We sell robot tooling from a catalogue to injection moulding shops. Their take-out robots lift small round parts from the mould, and we need a four-finger air gripper of the 35 mm class for them.

1. Grip straight-sided round parts 28 to 35 mm in diameter, and bulged ones 32 to 35 mm, from outside. A part may sit up to 1 mm off centre.
2. Carry 0.2 kg with robot accelerations up to 10 m/s² in any direction. Parts come out at up to 100 °C and must not be marked.
3. At 5 bar, press with at least 15 N at the middle of each gripping face, even fully closed.
4. Run on filtered air, dry or oiled, at 4 to 7 bar, from one tube of 6 mm outside and 4 mm bore. Close within 0.05 s.
5. When the air is vented, open fully without help.
6. Fit both customer brackets: one up to 8 mm thick with a clearance hole for an M12 x 1 threaded stem, the other with two M4 screws 16 mm apart, passing through the gripper from the side.
7. Stay within 95 mm from the bracket face to the fingertips, and within a 60 mm square when open.
8. Weigh no more than 200 g.
9. Run a million cycles between overhauls. Customers must be able to change worn parts on a bench with hand tools.
10. We expect to sell 500 a year. The cost to make, with bought parts, should stay under 60 dollars, without tooling that takes years to pay back.
11. We have CNC lathes and mills, sheet-metal equipment, printers and an assembly bench. Regular suppliers do castings, plastic and rubber moulding, springs, gears, heat treatment, plating and anodising, and stock hardware.

# The design

**What the brief fixes**

1. **Reach.** A 35 mm part lying 1 mm off centre needs 18.5 mm of free radius. A 28 mm part lying 1 mm the other way needs a finger to reach 13 mm from the centre line.
2. **Load.** Lifting 0.2 kg at 10 m/s² takes 0.2 × (9.8 + 10) = 4 N. The required 15 N per pad is therefore the harder demand, and it sizes the cylinders.

**Moving four fingers with one air line**

3. **Swinging fingers.** Four parallel slides would keep the pads upright, but each needs a long, accurate guide. A finger on a pin needs one reamed hole, which suits the cost aim. The price is tilt: small parts touch the lower ends of the pads first.
4. **A cylinder for each finger.** One central piston with a cone would move all fingers equally. On a part 1 mm off centre, one finger would land first and drag it. Four radial pistons sharing the same air let each finger travel until it touches. This gives up precise centring.
5. **Single acting.** Air closes and springs open. A double-acting cylinder needs a second tube and would not open on venting.

**Getting 15 N from a small body**

6. **Bore 12 mm.** At 5 bar the area gives 56 N, less about 6 N of seal drag, so 50 N. The nose of the finger stands 18.8 mm above the pivot when open and 17.6 mm when closed. The pad's middle is 31.5 mm below it. Closed, the spring takes 344 N mm, so the pad gets (50 × 17.6 − 344) / 31.5 = 17 N before friction. A 10 mm bore gives 39 N, and with the same spring only 11 N at the pad, even without drag.
7. **Arms 16 mm wide.** They leave 2 mm of wall beside each bore. The four bore floors lie 6.6 mm from the centre line, where their edges are 0.85 mm apart. Deeper floors would soon run into each other.
8. **Keeping the seal whole.** The finger slot is 8.7 mm deep below the cylinder but stops 1.5 mm short of the bore. Above that it is only 1 mm deep, and the cylinder's mouth opens to 12.6 mm there. At full stroke of 3.2 mm the seal is still in plain bore.

**Opening after a long grip**

9. **A spring under each pivot.** It is steel wire of 0.9 mm, 5.2 mm outside, with 11 active coils, at 7.6 N/mm. It gives 39 N open and 48 N closed. Through the lever, that returns the piston with 13.5 N at the open end and 19.5 N at the closed end. I estimate 4 N of running drag and 8 to 12 N to break away after a dwell. A weaker spring would give more grip but might leave a finger half open.
10. **Fixed stops.** Open, the piston sits on its bore floor. Closed empty, a land on the finger's heel lies flat on the slot floor at 10 degrees. Neighbouring pad corners are then about 2 mm apart; two more degrees would bring them together.

**Fingers and pads**

11. **One-piece fingers in 6061-T6.** The weakest section is just above the pad plate, about 9 mm wide and 3.1 mm thick. With 7 bar, the load at the lower crest and the spring's help ignored: 33 N × 23.5 mm / 14 mm³ = 55 MPa, against a yield near 275 MPa. Over a million cycles fatigue governs, and its limit under the hard coat is still to be worked out.
12. **Milled, not die cast.** At 2,000 a year I estimate a little under 5 dollars milled and a little over 5 die cast, as a casting still needs its pivot and pockets machined. Milling also needs no die and allows a hard-anodised wrought alloy.
13. **Pivot.** A hardened 3 mm dowel carries about 150 N at 7 bar: 73 N from the piston, 30 N from the pad and 48 N from the spring. Over 7 mm of hole that is 7 MPa, so a greased, anodised hole needs no bush.
14. **Silicone pads.** They stand 100 °C and are soft. A shallow vee along the pad seats a round part, and a hollow between upper and lower crests supports a bulged one from beneath. Four studs snap into the plate, so a pad changes without glue or screws.

**Bracket and air**

15. **Stem in one piece with the body.** A screwed-in stem would add a joint to seal. The M12 x 1 thread outside takes a stock 4 mm nut, with room for an 8 mm bracket. The M5 port inside takes a stock barb.
16. **Air path.** A 3.2 mm drilling feeds four of 2.8 mm. One stroke fills 4 × 113 × 3.2 = 1.4 cm³. There are no cables or sensors.
17. **Side screws.** Two 4.3 mm holes pass through the slab. A groove 3 mm wide and 5 mm deep crosses the back below them and leaves 1.4 mm of wall to the air drilling.

**Making**

- Body: stem turned on round bar, four arms milled, tumbled, hard anodised with threads and pin seats bare.
- Fingers: milled from flat bar, tumbled, hard anodised.
- Pads: compression moulded in a two-plate mould.
- Pistons: turned from acetal rod.
- Springs: coiled, stress relieved and pressed solid once.
- Bought: 9 x 1.5 O-rings, 3 x 16 dowels, nut, barb, sealing washer.

**Assembly and service**

1. Grease the bores, slots, pockets and finger noses. Fit an O-ring to each piston and push the piston home.
2. Wet the studs with alcohol and snap each pad into its finger.
3. Set the spring, push the finger in against it and press the pin flush. The pin slips through the near cheek and grips only the far one.
4. Add the nut, washer and barb. Test for leaks and free return.
5. For service, push a pin back about 4 mm with a punch. It is then loose, and finger, spring and piston come out.

**Check against the brief**

- Part range: met. At the vee's centre the pads stand 19.4 mm from the centre line open and reach 11.8 mm closed, against 18.5 and 13. For a 32 mm bulged part at mid-pad, the lower flank, about 3 mm below the middle, closes to about 13.9 mm from the axis, against 15 mm needed at the widest point.
- Payload: to be tested. At 4 bar the lower crest still gives about 8 N. Along the gripper's axis, four pads at an assumed friction of 0.3 hold 9.8 N against 4 N. Sideways, opposite pads on shared air push equally hard, so the part is held mainly by friction on the other two, about 5 N before joint friction, against the same 4 N, and by seal drag.
- No marks at 100 °C: to be tested. The pad's teeth are the risk; if they print, the face must be smooth.
- 15 N per pad: to be tested. It is 17 N without joint friction, an estimated 15.8 N with good grease and 13.9 N with poor. At the lower crest it is 13 N before friction. To be sure of 15 N the bore must grow, with its floors further out, as a weaker spring would cost opening force.
- Air supply: met. At 4 bar a piston gives 39 N against 19.5 N from the spring, and NBR suits oiled air. One tube, and 7 bar puts only about 3 MPa of hoop stress in the thinnest outer bore wall, 1.3 mm above the front and rear cylinders.
- 0.05 s closing: to be tested, as it also depends on the robot's valve and tube.
- Opens on venting: to be tested. The margin at the open end is only 1.5 N at the highest estimated breakaway. Joint friction and spring tolerance must be taken off that before release; if nothing is left, the spring must be stronger.
- Brackets: met, both. An 8 mm bracket and the 4 mm nut take 12 mm of the 14.5 mm stem, and the screw holes are 16 mm apart.
- Size: met, 82 mm to the fingertips when open and 84 mm fully closed, of 95, and 54 mm across when open, of 60.
- Mass: met by estimate, about 130 g of 200, from volumes and densities.
- A million cycles: to be tested. The spring works at 960 MPa of 1,020 allowed, the nose presses on acetal at about 50 MPa at 7 bar, and the cylinder mouths are open to dust.
- Bench service: met, with a hammer, a punch and a vice.
- Cost: not costed. Parts, mould and assembly have to be priced against the 60 dollars before release. Milled fingers, stock hardware, a shared finger design and only one simple mould serve it.

design.py (build123d, millimetres) builds the pieces and their assembly, and ends with product, the parts list, where each made piece names the folder of its shop programs. Its other words: bodies: what moves as one, the first standing still; joins: how the copies of a body hold; joints: a tree, each at 0 in the pose drawn; stops: copies that meet at the end of a range; followers: pushed along until they touch; springs: their two ends; order: each copy with the way it comes from, and how far; show: about six seconds of the product at work; stands: false if it is held, hung or bolted down; mounted: what a wall, door or bench holds; part_of: the larger machine; carries: the load of its use; yearly: how many are made in a year; spec: the ratings, loads, sizes and flows of such a product; drives: what moves each axis; tools: tool points with their payload.

FILE: design.py
"""Four-finger pneumatic angular gripper, 35 mm class, single acting.

Air enters through the stem and drives four radial pistons outward. Each pushes the tail of
its finger, which swings the pad inward. Springs under the pivots open the fingers again.
"""
from math import cos, pi, radians, sin, tan

from build123d import *


# Body: a slab with a rib on each broad face, so four like arms. Heights count from its underside.
BODY_W = 34  # over opposite arms
BODY_H = 48.5
ARM_W = 16
RIB_H = 34.8
RIB_CORNER_R = 1.2
RIB_ROOT_R = 2
EDGE_C = 0.7
FOOT_C = 1.5  # lower end of each arm
LEAD_C = 0.3  # mouths of bores, slots and pockets
RIM_C = 0.2  # rims of cylinders, mounting holes and stud holes
MOUNT_D = 4.3  # for M4 screws
MOUNT_PITCH = 16
MOUNT_Z = 43
GROOVE_W = 3  # across the back, above the rib
GROOVE_DEPTH = 5
GROOVE_Z = 37

# Stem: M12 x 1 outside, M5 air port inside
STEM_D = 12
STEM_PITCH = 1
STEM_L = 14.5
STEM_C = 0.7
RELIEF_D = 10.6
RELIEF_W = 1.5
PORT_D = 5
PORT_PITCH = 0.8
PORT_CORE_D = 4.2
PORT_DEPTH = 7
PORT_CORE_DEPTH = 9
FEED_D = 3.2  # central air drilling
CROSS_D = 2.8  # drillings to the four cylinders
DRILL_POINT = 118

# Body and fingers are hard anodised, cylinders, slots and pivot bores included; only threads and pin seats stay bare.
# Cylinders, seals, noses, pivots, cheeks and springs are greased for life with NLGI 2 pneumatic grease (lithium soap, PTFE).
COAT_UM = 25  # half grows outward, so a bore closes by this much

# Cylinders and pistons
BORE_D = 12  # H7 and Ra 0.4 as anodised and polished
MOUTH_D = 12.6  # lets the seal pass the slot's edges unsqueezed
BORE_LEAD_ANGLE = 60  # included, from the mouth into the bore
BORE_Z = 27.5
BORE_FLOOR = 6.6  # from the centre line
PISTON_D = 11.9
PISTON_L = 7
PISTON_C = 0.3
SEAL_ID = 9  # O-ring 9 x 1.5, NBR 70
SEAL_CORD = 1.5
GLAND_D = 9.3  # squeezes the cord by a tenth, as a moving air seal wants
GLAND_W = 2
GLAND_Z = 1.5  # land behind the seal; both lands guide over the whole stroke
DISH_D = 8  # lets the air behind the seated piston
DISH_DEPTH = 0.5

# Pivots and finger slots
PIVOT_R = 12.5  # from the centre line
PIVOT_Z = 10.5
PIN_D = 3  # ISO 8734, m6
PIN_L = ARM_W
PIN_LEAD = 0.5
PIN_LEAD_ANGLE = 15
PIN_END_R = 0.24
PIN_SEAT_D = PIN_D - 0.015  # P7, a light press in the far cheek only
PIN_ENTRY_D = 3.02  # slip fit in the near cheek, so that the pin comes out easily for a change of seal or spring
PIN_BORE_D = 3.06  # running fit in the finger, 0.03 of play once anodised
SLOT_W = 7.8
SLOT_FLOOR = 8.3  # from the centre line; the closing stop
SLOT_H = 20
SLOT_END_R = 2.7
TAIL_SLOT_FLOOR = 16  # shallow, so that the cylinder guides its piston nearly to the mouth
SWING = 10  # degrees; the pads all but meet

# Return springs: each opens its finger and pushes the piston home against the seal's drag, with 19.5 N closed and 13.5 N open.
# They carry 48 N at 960 MPa closed and 39 N at 780 MPa open, where 1020 MPa is allowed
SPRING_OD = 5.2
SPRING_WIRE = 0.9
SPRING_COILS = 11
SPRING_FREE = 20.5
POCKET_D = 6  # leaves the spring room to curve as the finger swings
POCKET_FLOOR = 3.6  # in the body, from the centre line
POCKET_Z = 4.2  # in the body; the spring runs clear of both pockets' mouths, open and closed
FINGER_POCKET_X = 6.5  # its floor, from the pivot
FINGER_POCKET_Z = -6.7
SPRING_FITTED = PIVOT_R + FINGER_POCKET_X - POCKET_FLOOR
SPRING_ARM = (PIVOT_Z - POCKET_Z - FINGER_POCKET_Z) / 2  # under the pivot

# Finger: x outward and z up from its pivot
FINGER_W = 7.6
FINGER_L = 44  # pivot to tip
BACK_X = 8
TAIL_H = 21.3
TAIL_ANGLE = 28  # from upright
TAIL_KNEE_Z = 11.2
TAIL_KNEE_R = 9
TAIL_TIP_R = 0.3
NOSE_R = 4  # bears on the piston
NOSE_Z = 18.8  # stays above the piston's axis, against the tilt from its downward rub
NOSE_ANGLE = 25
WAIST_X = 4  # clears the shallow slot
WAIST_Z = 6
WAIST_R = 4.5
HEEL_X = -3
HEEL_Z = -PIVOT_Z  # flush with the body's underside
HEEL_R = 0.5
HUB_Z = 2.2
HUB_R = 3
CRANK_Z = -8.4
CRANK_ANGLE = 42  # from level
CRANK_R = 8
SHOULDER_R = 4
THROAT_Z = -18
THROAT_ANGLE = 35  # from level
THROAT_R = 2
PLATE_X = 11.5  # inner face
PLATE_T = 3
PLATE_W = 19.4
PLATE_L = 25
PLATE_CORNER_R = 1
PLATE_C = 0.3  # round its outer face
NECK_R = 2
STUD_PITCH_Y = 11
STUD_PITCH_Z = 13
STUD_HOLE_D = 3.8
STUD_CBORE_D = 5
STUD_LAND = 1  # plate left under the counterbore

# Pad: hollowed across and along, so that it centres a round part either way
PAD_T = 5.5  # at the crests, under the teeth
PAD_END_T = 5.2
PAD_END_R = 0.8
PAD_CREST_Z = 10.5
PAD_CREST_R = 4
PAD_HOLLOW_T = 2.8
PAD_HOLLOW_R = 9
PAD_VEE_T = 4
PAD_VEE_ANGLE = 10
PAD_VEE_R = 15
TOOTH_PITCH = 1.25
TOOTH_ROWS = 19
TOOTH_COLUMNS = 14
TOOTH_H = 0.4
TOOTH_TIP = 0.4
TOOTH_ROOT = 1.1
TOOTH_SUNK = 0.2
STUD_HEAD_D = 4.5
STUD_TIP_D = 3.5
STUD_TIP_R = 0.5
STUD_RIM = 0.3
STUD_L = 2.9
STUD_NECK_D = STUD_HOLE_D + 0.1  # tight in its hole, so that the pad can't shift
STUD_NECK_L = STUD_LAND + 0.2  # the head springs out behind the land before the pad lies flat

# Nut, hose barb and its washer
NUT_AF = 17  # stock M12 x 1 nut; its face covers the bracket's clearance hole, ISO 273
NUT_T = 4
NUT_Z = 6.5  # above the body
NUT_TURN = 35  # degrees
BARB_AF = 7
BARB_HEX_H = 2.5
BARB_THREAD_L = 6
BARB_NECK_D = 4  # for a 6 x 4 tube
BARB_NECK_L = 1.5
BARB_D = 4.9
BARB_PITCH = 3
BARB_COUNT = 2
BARB_BORE = 2.5
WASHER_D = 7.6
WASHER_T = 1

# Air and ratings
RATED_BAR = 5
MOST_BAR = 7
PAYLOAD_KG = 0.2
SEAL_DRAG = 4  # newtons on a greased piston when vented; 8 to 12 to break away after a dwell
PRESSURE_DRAG = 2  # newtons more under pressure
GRIP_N = 15  # on each pad at the rated pressure, fully closed; more on a larger part
STROKE_TIME = 0.05  # seconds

# Worked out
ARMS = {"right": 0, "rear": 90, "left": 180, "front": 270}
FACE = BODY_W / 2
BODY_Z = FINGER_L - PIVOT_Z  # underside above the fingertips
STEM_TOP = BODY_H + STEM_L
FEED_END = BORE_Z - 1.5
NOSE_X = BORE_FLOOR + PISTON_L - PIVOT_R
PLATE_TOP = PLATE_L - FINGER_L
PAD_Z = PLATE_L / 2 - FINGER_L
STROKE = (NOSE_X + NOSE_R) * (cos(radians(SWING)) - 1) + NOSE_Z * sin(radians(SWING))
LAND_Z = (SLOT_FLOOR - PIVOT_R - HEEL_X * cos(radians(SWING))) / sin(radians(SWING))  # below this the heel lies flat on the slot's floor at full swing
THRUST, MOST_THRUST = (int(pi * BORE_D**2 / 4 * bar / 10) - SEAL_DRAG - PRESSURE_DRAG for bar in (RATED_BAR, MOST_BAR))  # newtons from a piston
MOST_GRIP_N = round(MOST_THRUST * NOSE_Z / -PAD_Z)  # an upper bound, without the spring
UP = (Align.CENTER, Align.CENTER, Align.MIN)
DOWN = (Align.CENTER, Align.CENTER, Align.MAX)


def slope(angle):
    return tan(radians(angle))


def rounded_face(corners):
    """A face through corners (x, y, radius)."""
    with BuildSketch(mode=Mode.PRIVATE) as outline:
        with BuildLine():
            Polyline([corner[:2] for corner in corners], close=True)
        make_face()
        for x, y, radius in corners:
            if radius:
                fillet(outline.vertices().sort_by_distance((x, y, 0))[0], radius)
    return outline.sketch


def arm_face(angle):
    """The end face of an arm: x across it, y up from the body's underside, z outward."""
    return Plane(Rot(0, 0, angle) * Plane.YZ.offset(FACE).location)


def pin_plane(angle):
    """The cheek of an arm at its pivot, with z along the pin and outward."""
    return Plane(Rot(0, 0, angle) * Pos(PIVOT_R, 0, PIVOT_Z) * Plane.XZ.offset(ARM_W / 2).location)


def pin_cheeks(angle):
    """The near cheek, where an arm's pin goes in, and the far one. Opposite arms take their pins from the same side."""
    cheeks = [pin_plane(angle), pin_plane(angle).offset(-ARM_W).reverse()]
    return cheeks if angle < 180 else cheeks[::-1]


def make_body():
    half = ARM_W / 2
    with BuildPart() as body:
        # Slab and ribs
        Box(BODY_W, ARM_W, BODY_H, align=UP)
        chamfer(body.edges().filter_by(lambda e: e.center().Z > 0), EDGE_C)
        with BuildSketch(Plane.XZ) as rib:
            Rectangle(ARM_W, RIB_H, align=(Align.CENTER, Align.MIN))
            fillet(rib.vertices().group_by(Axis.Y)[-1], RIB_CORNER_R)
        extrude(amount=FACE, both=True)
        roots = body.edges().filter_by(lambda e: abs(abs(e.center().Y) - half) < 0.01 and abs(e.center().X) < half + 0.01 and 0 < e.center().Z < RIB_H + 0.01)
        fillet(roots, RIB_ROOT_R)
        chamfer(body.edges().filter_by(lambda e: abs(e.center().Y) > FACE - 0.01 and e.center().Z > 0), EDGE_C)
        for angle in ARMS.values():
            with BuildSketch(pin_plane(angle)):
                foot = (FACE - PIVOT_R, -PIVOT_Z)
                with Locations(foot):
                    Polygon((-FOOT_C, 0), (0, 0), (0, FOOT_C), align=None)
            extrude(amount=-ARM_W, mode=Mode.SUBTRACT)

        # Stem with its thread relief, air port and feed drilling
        with BuildSketch(Plane.XZ):
            with Locations((0, BODY_H)):
                r, relief = STEM_D / 2, RELIEF_D / 2
                Polygon((0, 0), (relief, 0), (relief, RELIEF_W), (r, RELIEF_W), (r, STEM_L - STEM_C), (r - STEM_C, STEM_L), (0, STEM_L), align=None)
        revolve(axis=Axis.Z)
        with BuildSketch(Plane.XZ):
            port, core, feed, point = PORT_D / 2, PORT_CORE_D / 2, FEED_D / 2, 1 / slope(DRILL_POINT / 2)
            thread_end, core_end = STEM_TOP - PORT_DEPTH, STEM_TOP - PORT_CORE_DEPTH
            Polygon((0, FEED_END - feed * point), (feed, FEED_END), (feed, core_end - (core - feed) * point), (core, core_end),
                    (core, thread_end), (port, thread_end), (port, STEM_TOP), (0, STEM_TOP), align=None)
        revolve(axis=Axis.Z, mode=Mode.SUBTRACT)

        # Mounting holes, and the groove across the back
        for side in (Plane.XZ, Plane.XZ.rotated((0, 0, 180))):
            with Locations(side.offset(half)):
                with Locations((-MOUNT_PITCH / 2, MOUNT_Z), (MOUNT_PITCH / 2, MOUNT_Z)):
                    CounterSinkHole(MOUNT_D / 2, MOUNT_D / 2 + RIM_C, ARM_W, 90)
        with Locations((0, half, GROOVE_Z)):
            Box(BODY_W, 2 * GROOVE_DEPTH, GROOVE_W, mode=Mode.SUBTRACT)

        # In each arm: cylinder, air drilling, finger slot, spring pocket and pin seat
        for angle in ARMS.values():
            face = arm_face(angle)
            with Locations(face):
                with Locations((0, BORE_Z)):
                    CounterSinkHole(MOUTH_D / 2, MOUTH_D / 2 + RIM_C, FACE - TAIL_SLOT_FLOOR, 90)
                    Hole(CROSS_D / 2, FACE)
                with Locations((0, BORE_Z, TAIL_SLOT_FLOOR - FACE)):
                    Cone(BORE_D / 2, MOUTH_D / 2, (MOUTH_D - BORE_D) / 2 / slope(BORE_LEAD_ANGLE / 2), align=DOWN, mode=Mode.SUBTRACT)
                    Cylinder(BORE_D / 2, TAIL_SLOT_FLOOR - BORE_FLOOR, align=DOWN, mode=Mode.SUBTRACT)
            with BuildSketch(Plane.XY.rotated((0, 0, angle))):
                wall = [(TAIL_SLOT_FLOOR, SLOT_W / 2), (FACE - LEAD_C, SLOT_W / 2), (FACE, SLOT_W / 2 + LEAD_C)]
                Polygon([(x, -y) for x, y in wall] + wall[::-1], align=None)
            extrude(amount=BORE_Z, mode=Mode.SUBTRACT)
            with BuildSketch(face) as slot:
                Rectangle(SLOT_W, SLOT_H, align=(Align.CENTER, Align.MIN))
                fillet(slot.vertices().group_by(Axis.Y)[-1], SLOT_END_R)
            extrude(amount=SLOT_FLOOR - FACE, mode=Mode.SUBTRACT)
            with Locations(face.offset(SLOT_FLOOR - FACE)):
                with Locations((0, POCKET_Z)):
                    CounterSinkHole(POCKET_D / 2, POCKET_D / 2 + LEAD_C, SLOT_FLOOR - POCKET_FLOOR, 90)
            for cheek, seat in zip(pin_cheeks(angle), (PIN_ENTRY_D, PIN_SEAT_D)):
                with Locations(cheek):
                    CounterSinkHole(seat / 2, PIN_D / 2 + LEAD_C, half, 90)
    return body.part


def finger_corners():
    """The finger from the side, anticlockwise from the tip: (x, z, radius)."""
    outer = PLATE_X + PLATE_T
    nose = NOSE_X - NOSE_R * (1 / cos(radians(NOSE_ANGLE)) - 1)
    return [
        (PLATE_X, -FINGER_L, 0),
        (outer, -FINGER_L, 0),
        (outer, CRANK_Z - (outer - BACK_X) * slope(CRANK_ANGLE), SHOULDER_R),
        (BACK_X, CRANK_Z, CRANK_R),
        (BACK_X, TAIL_KNEE_Z, TAIL_KNEE_R),
        (BACK_X - (TAIL_H - TAIL_KNEE_Z) * slope(TAIL_ANGLE), TAIL_H, TAIL_TIP_R),
        (nose + (TAIL_H - NOSE_Z) * slope(NOSE_ANGLE), TAIL_H, TAIL_TIP_R),
        (nose, NOSE_Z, NOSE_R),
        (WAIST_X, NOSE_Z - (WAIST_X - nose) / slope(NOSE_ANGLE), WAIST_R),
        (WAIST_X, WAIST_Z, WAIST_R),
        (HEEL_X, HUB_Z, HUB_R),
        (HEEL_X, LAND_Z, 0),
        (HEEL_X + (LAND_Z - HEEL_Z) * slope(SWING), HEEL_Z, HEEL_R),
        (PLATE_X - (HEEL_Z - THROAT_Z) / slope(THROAT_ANGLE), HEEL_Z, WAIST_R),
        (PLATE_X, THROAT_Z, THROAT_R),
    ]


def plate_corners(top):
    """Plate and arm from outside, up to the height top: (y, z, radius)."""
    arm, plate = FINGER_W / 2, PLATE_W / 2
    side = [(plate, -FINGER_L, PLATE_CORNER_R), (plate, PLATE_TOP, PLATE_CORNER_R), (arm, PLATE_TOP, NECK_R), (arm, top, 0)]
    return side + [(-y, z, r) for y, z, r in reversed(side)]


def make_finger():
    arm = FINGER_W / 2
    with BuildPart() as outline:
        with BuildSketch(Plane.YZ.offset(PLATE_X + PLATE_T)):
            add(rounded_face(plate_corners(FINGER_L)))
        extrude(amount=FINGER_L, dir=(-1, 0, 0))
        chamfer(outline.faces().sort_by(Axis.X)[-1].edges(), PLATE_C)
    with BuildPart() as finger:
        # Side profile, narrowed to the arm above the plate
        with BuildSketch(Plane.XZ):
            add(rounded_face(finger_corners()))
        extrude(amount=PLATE_W, both=True)
        add(outline.part, mode=Mode.INTERSECT)

        # Pivot, spring pocket and the holes for the pad's studs
        with Locations(Plane.XZ.offset(arm), Plane.XZ.offset(-arm).reverse()):
            CounterSinkHole(PIN_BORE_D / 2, PIN_BORE_D / 2 + LEAD_C, arm, 90)
        with Locations(Plane((HEEL_X, 0, FINGER_POCKET_Z), z_dir=(-1, 0, 0))):
            CounterSinkHole(POCKET_D / 2, POCKET_D / 2 + LEAD_C, FINGER_POCKET_X - HEEL_X, 90)
        with Locations(Plane((PLATE_X + PLATE_T, 0, PAD_Z), x_dir=(0, 1, 0), z_dir=(1, 0, 0))):
            with GridLocations(STUD_PITCH_Y, STUD_PITCH_Z, 2, 2):
                CounterSinkHole(STUD_CBORE_D / 2, STUD_CBORE_D / 2 + RIM_C, PLATE_T - STUD_LAND, 90)
        with Locations(Plane((PLATE_X, 0, PAD_Z), x_dir=(0, 1, 0), z_dir=(-1, 0, 0))):
            with GridLocations(STUD_PITCH_Y, STUD_PITCH_Z, 2, 2):
                CounterSinkHole(STUD_HOLE_D / 2, STUD_HOLE_D / 2 + LEAD_C, STUD_LAND, 90)
    return finger.part


def make_pad():
    """The back lies on z = 0, the teeth point to +z, y runs along the finger."""
    half = PLATE_L / 2
    side = [(half, 0, 0), (half, PAD_END_T, PAD_END_R), (PAD_CREST_Z, PAD_T, PAD_CREST_R)]
    rise = PAD_VEE_T + PLATE_W * slope(PAD_VEE_ANGLE)
    with BuildPart() as tooth:
        with BuildSketch(Plane.XY.offset(-TOOTH_SUNK)):
            Rectangle(TOOTH_ROOT, TOOTH_ROOT)
        with BuildSketch(Plane.XY.offset(TOOTH_H)):
            Rectangle(TOOTH_TIP, TOOTH_TIP)
        loft(ruled=True)
    with BuildPart() as stud:
        with BuildSketch(Plane.XZ):
            neck, head, under = STUD_NECK_D / 2, STUD_HEAD_D / 2, -STUD_NECK_L
            Polygon((0, 0), (0, -STUD_L), (STUD_TIP_D / 2, -STUD_L), (head, under - STUD_RIM), (head, under), (neck, under), (neck, 0), align=None)
        revolve(axis=Axis.Z)
        fillet(stud.edges().sort_by(Axis.Z)[0], STUD_TIP_R)
    with BuildPart() as pad:
        # Cushion with the hollow across it, then the vee along it
        with BuildSketch(Plane.YZ):
            add(rounded_face(side + [(0, PAD_HOLLOW_T, PAD_HOLLOW_R)] + [(-y, z, r) for y, z, r in reversed(side)]))
        extrude(amount=PLATE_W / 2, both=True)
        with BuildSketch():
            RectangleRounded(PLATE_W, PLATE_L, PLATE_CORNER_R)
        extrude(amount=PAD_T, mode=Mode.INTERSECT)
        with BuildSketch(Plane.XZ):
            add(rounded_face([(0, PAD_VEE_T, PAD_VEE_R), (PLATE_W, rise, 0), (-PLATE_W, rise, 0)]))
        extrude(amount=PLATE_L, both=True, mode=Mode.SUBTRACT)

        # Teeth that follow the face, and four studs that snap through the plate
        grid = GridLocations(TOOTH_PITCH, TOOTH_PITCH, TOOTH_COLUMNS, TOOTH_ROWS).local_locations
        seats = [pad.part.find_intersection_points(Axis(spot.position + (0, 0, 2 * PAD_T), (0, 0, -1)))[0][0] for spot in grid]
        with Locations(seats):
            add(tooth.part)
        with GridLocations(STUD_PITCH_Y, STUD_PITCH_Z, 2, 2):
            add(stud.part)
    return pad.part


def make_piston():
    """The air side lies on z = 0."""
    with BuildPart() as piston:
        Cylinder(PISTON_D / 2, PISTON_L, align=UP)
        chamfer(piston.edges().filter_by(GeomType.CIRCLE), PISTON_C)
        with BuildSketch(Plane.XY.offset(GLAND_Z)):
            Circle(PISTON_D)
            Circle(GLAND_D / 2, mode=Mode.SUBTRACT)
        extrude(amount=GLAND_W, mode=Mode.SUBTRACT)
        Cylinder(DISH_D / 2, DISH_DEPTH, align=UP, mode=Mode.SUBTRACT)
    return piston.part


def make_return_spring():
    with BuildPart() as spring:
        with BuildSketch():
            Circle(SPRING_OD / 2)
            Circle(SPRING_OD / 2 - SPRING_WIRE, mode=Mode.SUBTRACT)
        extrude(amount=SPRING_FITTED)
    return spring.part


def make_piston_seal():
    with BuildPart() as seal:
        Torus((SEAL_ID + SEAL_CORD) / 2, SEAL_CORD / 2)
    return seal.part


def make_pivot_pin():
    with BuildPart() as pin:
        Cone(PIN_D / 2 - PIN_LEAD * slope(PIN_LEAD_ANGLE), PIN_D / 2, PIN_LEAD, align=UP)
        with Locations((0, 0, PIN_LEAD)):
            Cylinder(PIN_D / 2, PIN_L - PIN_LEAD, align=UP)
        fillet(pin.edges().sort_by(Axis.Z)[-1], PIN_END_R)
    return pin.part


def hexagon(across_flats, height):
    """A hexagon whose corners are turned off at 30 degrees on both faces."""
    flat, corner = 0.48 * across_flats, 0.6 * across_flats
    rise = (corner - flat) * slope(30)
    with BuildPart(mode=Mode.PRIVATE) as prism:
        with BuildSketch(Plane.XZ):
            Polygon((0, 0), (flat, 0), (corner, rise), (corner, height - rise), (flat, height), (0, height), align=None)
        revolve(axis=Axis.Z)
        with BuildSketch():
            RegularPolygon(across_flats / 2, 6, major_radius=False)
        extrude(amount=height, mode=Mode.INTERSECT)
    return prism.part


def make_stem_nut():
    with BuildPart() as nut:
        add(hexagon(NUT_AF, NUT_T))
        with Locations(Plane.XY.offset(NUT_T), Plane.XY.reverse()):
            CounterSinkHole(STEM_D / 2, STEM_D / 2 + LEAD_C, NUT_T, 90)
    return nut.part


def make_hose_barb():
    with BuildPart() as barb:
        add(hexagon(BARB_AF, BARB_HEX_H))
        Cylinder(PORT_D / 2, BARB_THREAD_L, align=DOWN)
        chamfer(barb.edges().group_by(Axis.Z)[0], PORT_PITCH / 2)
        with Locations((0, 0, BARB_HEX_H)):
            Cylinder(BARB_NECK_D / 2, BARB_NECK_L, align=UP)
        with Locations([(0, 0, BARB_HEX_H + BARB_NECK_L + k * BARB_PITCH) for k in range(BARB_COUNT)]):
            Cone(BARB_D / 2, BARB_NECK_D / 2, BARB_PITCH, align=UP)
        Hole(BARB_BORE / 2)
    return barb.part


def make_barb_washer():
    with BuildPart() as washer:
        Cylinder(WASHER_D / 2, WASHER_T, align=UP)
        Hole(PORT_D / 2 + 0.05)
    return washer.part


def on_arm(angle, r, z, across=0):
    """A point of the arm at that angle, r from the centre line and z above the fingertips."""
    a = radians(angle)
    return [round(r * cos(a) - across * sin(a), 4), round(r * sin(a) + across * cos(a), 4), z]


def radial(angle, r, z):
    """The place of a piece whose z points outward along an arm."""
    return Rot(0, 0, angle) * Pos(r, 0, z) * Plane.YZ.location


PIVOT_LEVEL = BODY_Z + PIVOT_Z
BORE_LEVEL = BODY_Z + BORE_Z
SPRING_LEVEL = PIVOT_LEVEL - SPRING_ARM
PORT_LEVEL = BODY_Z + STEM_TOP
PAD_LEVEL = PIVOT_LEVEL + PAD_Z
PAD_R = PIVOT_R + PLATE_X

if __name__ == "__main__":
    finger, pad, piston, seal = make_finger(), make_pad(), make_piston(), make_piston_seal()
    spring, pin = make_return_spring(), make_pivot_pin()
    assembly = Compound(children=[
        Pos(0, 0, BODY_Z) * make_body(),  # Body-1
        *[Rot(0, 0, a) * Pos(PIVOT_R, 0, PIVOT_LEVEL) * finger for a in ARMS.values()],  # Finger
        *[radial(a + 180, -PAD_R, PAD_LEVEL) * pad for a in ARMS.values()],  # Pad
        *[radial(a, BORE_FLOOR, BORE_LEVEL) * piston for a in ARMS.values()],  # Piston
        *[radial(a, BORE_FLOOR + GLAND_Z + GLAND_W / 2, BORE_LEVEL) * seal for a in ARMS.values()],  # Piston seal
        *[radial(a, POCKET_FLOOR, SPRING_LEVEL) * spring for a in ARMS.values()],  # Return spring
        *[Pos(0, 0, BODY_Z) * pin_cheeks(a)[0].offset(-PIN_L).location * pin for a in ARMS.values()],  # Pivot pin
        Pos(0, 0, BODY_Z + BODY_H + NUT_Z) * Rot(0, 0, NUT_TURN) * make_stem_nut(),  # Stem nut-1
        Pos(0, 0, PORT_LEVEL) * make_barb_washer(),  # Barb washer-1
        Pos(0, 0, PORT_LEVEL + WASHER_T) * Rot(0, 0, 30) * make_hose_barb(),  # Hose barb-1
    ])

# Supply: filtered air, dry or oiled, 4 to 7 bar, rated at 5, from the robot's 3/2 valve through a 6 x 4 tube on the barb.
# Stem, feed drilling and cross drillings carry it to all four pistons, and vent them: without air the fingers open.
# There are no electrics.
EACH = [(n, name, angle) for n, (name, angle) in enumerate(ARMS.items(), 1)]
product = {
    "name": "Four-finger pneumatic gripper",
    "yearly": 500,
    "pieces": {
        "Body": {"folder": "body", "material": "aluminium 6061-T6", "finish": "#686b6f hard anodised aluminium", "threads": [
            {"male": True, "d": STEM_D, "pitch": STEM_PITCH, "from": [0, 0, STEM_TOP], "to": [0, 0, BODY_H + RELIEF_W]},
            {"male": False, "d": PORT_D, "pitch": PORT_PITCH, "from": [0, 0, STEM_TOP], "to": [0, 0, STEM_TOP - PORT_DEPTH]}]},
        "Finger": {"folder": "finger", "material": "aluminium 6061-T6", "finish": "#85878a hard anodised aluminium"},
        "Pad": {"folder": "pad", "material": "silicone", "finish": "#0a43c4 rubber"},
        "Piston": {"folder": "piston", "material": "acetal (POM)", "finish": "#50555a plastic"},
        "Return spring": {"folder": "return_spring", "material": "spring steel", "finish": "spring steel"},
        "Piston seal": {"bought": "ORING 9x1.5", "material": "rubber NBR", "finish": "black rubber"},
        "Pivot pin": {"bought": "hardened dowel pin 3 m6 x 16, steel, ISO 8734", "material": "hardened steel, 60 HRC", "finish": "ground steel", "grams": 0.9},
        "Stem nut": {"bought": "thin panel nut M12x1, hexagon 17, 4 thick, brass", "material": "brass", "finish": "nickel", "grams": 4.95,
                     "threads": [{"male": False, "d": STEM_D, "pitch": STEM_PITCH, "from": [0, 0, 0], "to": [0, 0, NUT_T]}]},
        "Hose barb": {"bought": "miniature hose barb fitting M5 x 6, hexagon 7, hose 4 mm, nickel-plated brass, 10 bar", "material": "brass", "finish": "nickel", "grams": 2.2,
                      "threads": [{"male": True, "d": PORT_D, "pitch": PORT_PITCH, "from": [0, 0, 0], "to": [0, 0, -BARB_THREAD_L]}]},
        "Barb washer": {"bought": "sealing washer for M5 fittings, 5.1 x 7.6 x 1, red nylon", "material": "PA6", "finish": "#8a1c1c plastic", "grams": 0.03},
    },
    # The nut runs free on the stem until it clamps the robot's bracket on the top face; it counts as part of the body
    "bodies": {
        "body": ["Body-1"],
        **{f"{name} piston": [f"Piston-{n}", f"Piston seal-{n}"] for n, name, a in EACH},
        **{f"{name} finger": [f"Finger-{n}", f"Pad-{n}"] for n, name, a in EACH},
    },
    "joins": [
        *[[f"Pivot pin-{n}", "Body-1", "press"] for n, name, a in EACH],
        *[[f"Pad-{n}", f"Finger-{n}", "snap"] for n, name, a in EACH],
    ],
    "joints": [
        *[{"name": f"{name} piston", "type": "slide", "on": "body", "moves": f"{name} piston", "at": on_arm(a, BORE_FLOOR, BORE_LEVEL),
           "axis": on_arm(a, 1, 0), "range": [0, STROKE]} for n, name, a in EACH],
        *[{"name": f"{name} finger", "type": "hinge", "on": "body", "moves": f"{name} finger", "at": on_arm(a, PIVOT_R, PIVOT_LEVEL),
           "axis": on_arm(a, 0, 0, 1), "range": [0, SWING]} for n, name, a in EACH],
    ],
    "followers": [{"joint": f"{name} finger", "between": [f"Finger-{n}", f"Piston-{n}"], "toward": -1} for n, name, a in EACH],
    "stops": [
        *[{"joint": f"{name} piston", "at": 0, "between": [f"Piston-{n}", "Body-1"]} for n, name, a in EACH],
        *[{"joint": f"{name} finger", "at": SWING, "between": [f"Finger-{n}", "Body-1"]} for n, name, a in EACH],
    ],
    "springs": [{"copy": f"Return spring-{n}", "from": ["body", on_arm(a, POCKET_FLOOR, SPRING_LEVEL)],
                 "to": [f"{name} finger", on_arm(a, PIVOT_R + FINGER_POCKET_X, SPRING_LEVEL)]} for n, name, a in EACH],
    "drives": [{"joint": f"{name} piston", "by": ["Body-1", f"Piston-{n}"], "rated": THRUST, "peak": MOST_THRUST,
                "speed": round(STROKE / STROKE_TIME)} for n, name, a in EACH],
    "tools": [{"on": "Pad-1", "at": [0, 0, PAD_LEVEL], "payload_kg": PAYLOAD_KG}],
    # Cylinder, seal, spring, nose, pivot bore and cheeks are greased as they go in; the pads' studs are wetted with alcohol
    "order": [
        {"put": ["Body-1"]},
        *[step for n, name, a in EACH for step in (
            {"group": f"{name} piston", "steps": [{"put": [f"Piston-{n}"]}, {"put": [f"Piston seal-{n}"], "from": on_arm(a, -1, 0), "travel": 6}]},
            {"put": [f"@{name} piston"], "from": on_arm(a, 1, 0), "travel": 15},
            {"put": [f"Return spring-{n}"], "from": on_arm(a, 1, 0), "travel": 18},
            {"group": f"{name} finger", "steps": [{"put": [f"Finger-{n}"]}, {"put": [f"Pad-{n}"], "from": on_arm(a, -1, 0), "travel": 8}]},
            {"put": [f"@{name} finger"], "from": on_arm(a, 1, 0), "travel": 15},
            {"put": [f"Pivot pin-{n}"], "from": on_arm(a % 180, 0, 0, -1), "travel": 28})],
        {"put": ["Stem nut-1"], "from": [0, 0, 1], "travel": 12},
        {"put": ["Barb washer-1"], "from": [0, 0, 1], "travel": 6},
        {"put": ["Hose barb-1"], "from": [0, 0, 1], "travel": 10},
    ],
    "show": [{"move": {f"{name} piston": share * STROKE for name in ARMS}, "seconds": seconds}
             for share, seconds in ((1, 1.2), (1, 0.6), (0, 1.2), (0.6, 0.7), (0.6, 0.6), (0, 0.7), (1, 0.5), (0, 0.5))],
    "carries": [{"on": [f"Pad-{n}" for n, name, a in EACH], "newtons": PAYLOAD_KG * 10}],
    "stands": False,
    "mounted": ["Body-1"],
    "part_of": "take-out robot",
    "spec": {
        "grams": 150,
        "mates": [["Body-1", f"holes {MOUNT_PITCH}"], ["Body-1", "M12x1"]],
        "work": [{"drive": f"{name} piston", "by": "fluid", "out": f"{name} finger", "travel": SWING, "newtons": GRIP_N * -PAD_Z, "rated": THRUST} for name in ARMS],
        "loads": [{"in": "Body-1", "bar": MOST_BAR}, *[{"on": f"Pad-{n}", "newtons": MOST_GRIP_N, "way": on_arm(a, 1, 0)} for n, name, a in EACH]],
        "flows": [{"of": "air", "bar": MOST_BAR, "in": [0, 0, PORT_LEVEL + WASHER_T + BARB_HEX_H], "out": on_arm(a, BORE_FLOOR + DISH_DEPTH / 2, BORE_LEVEL), "bore": 2} for a in ARMS.values()],
    },
}
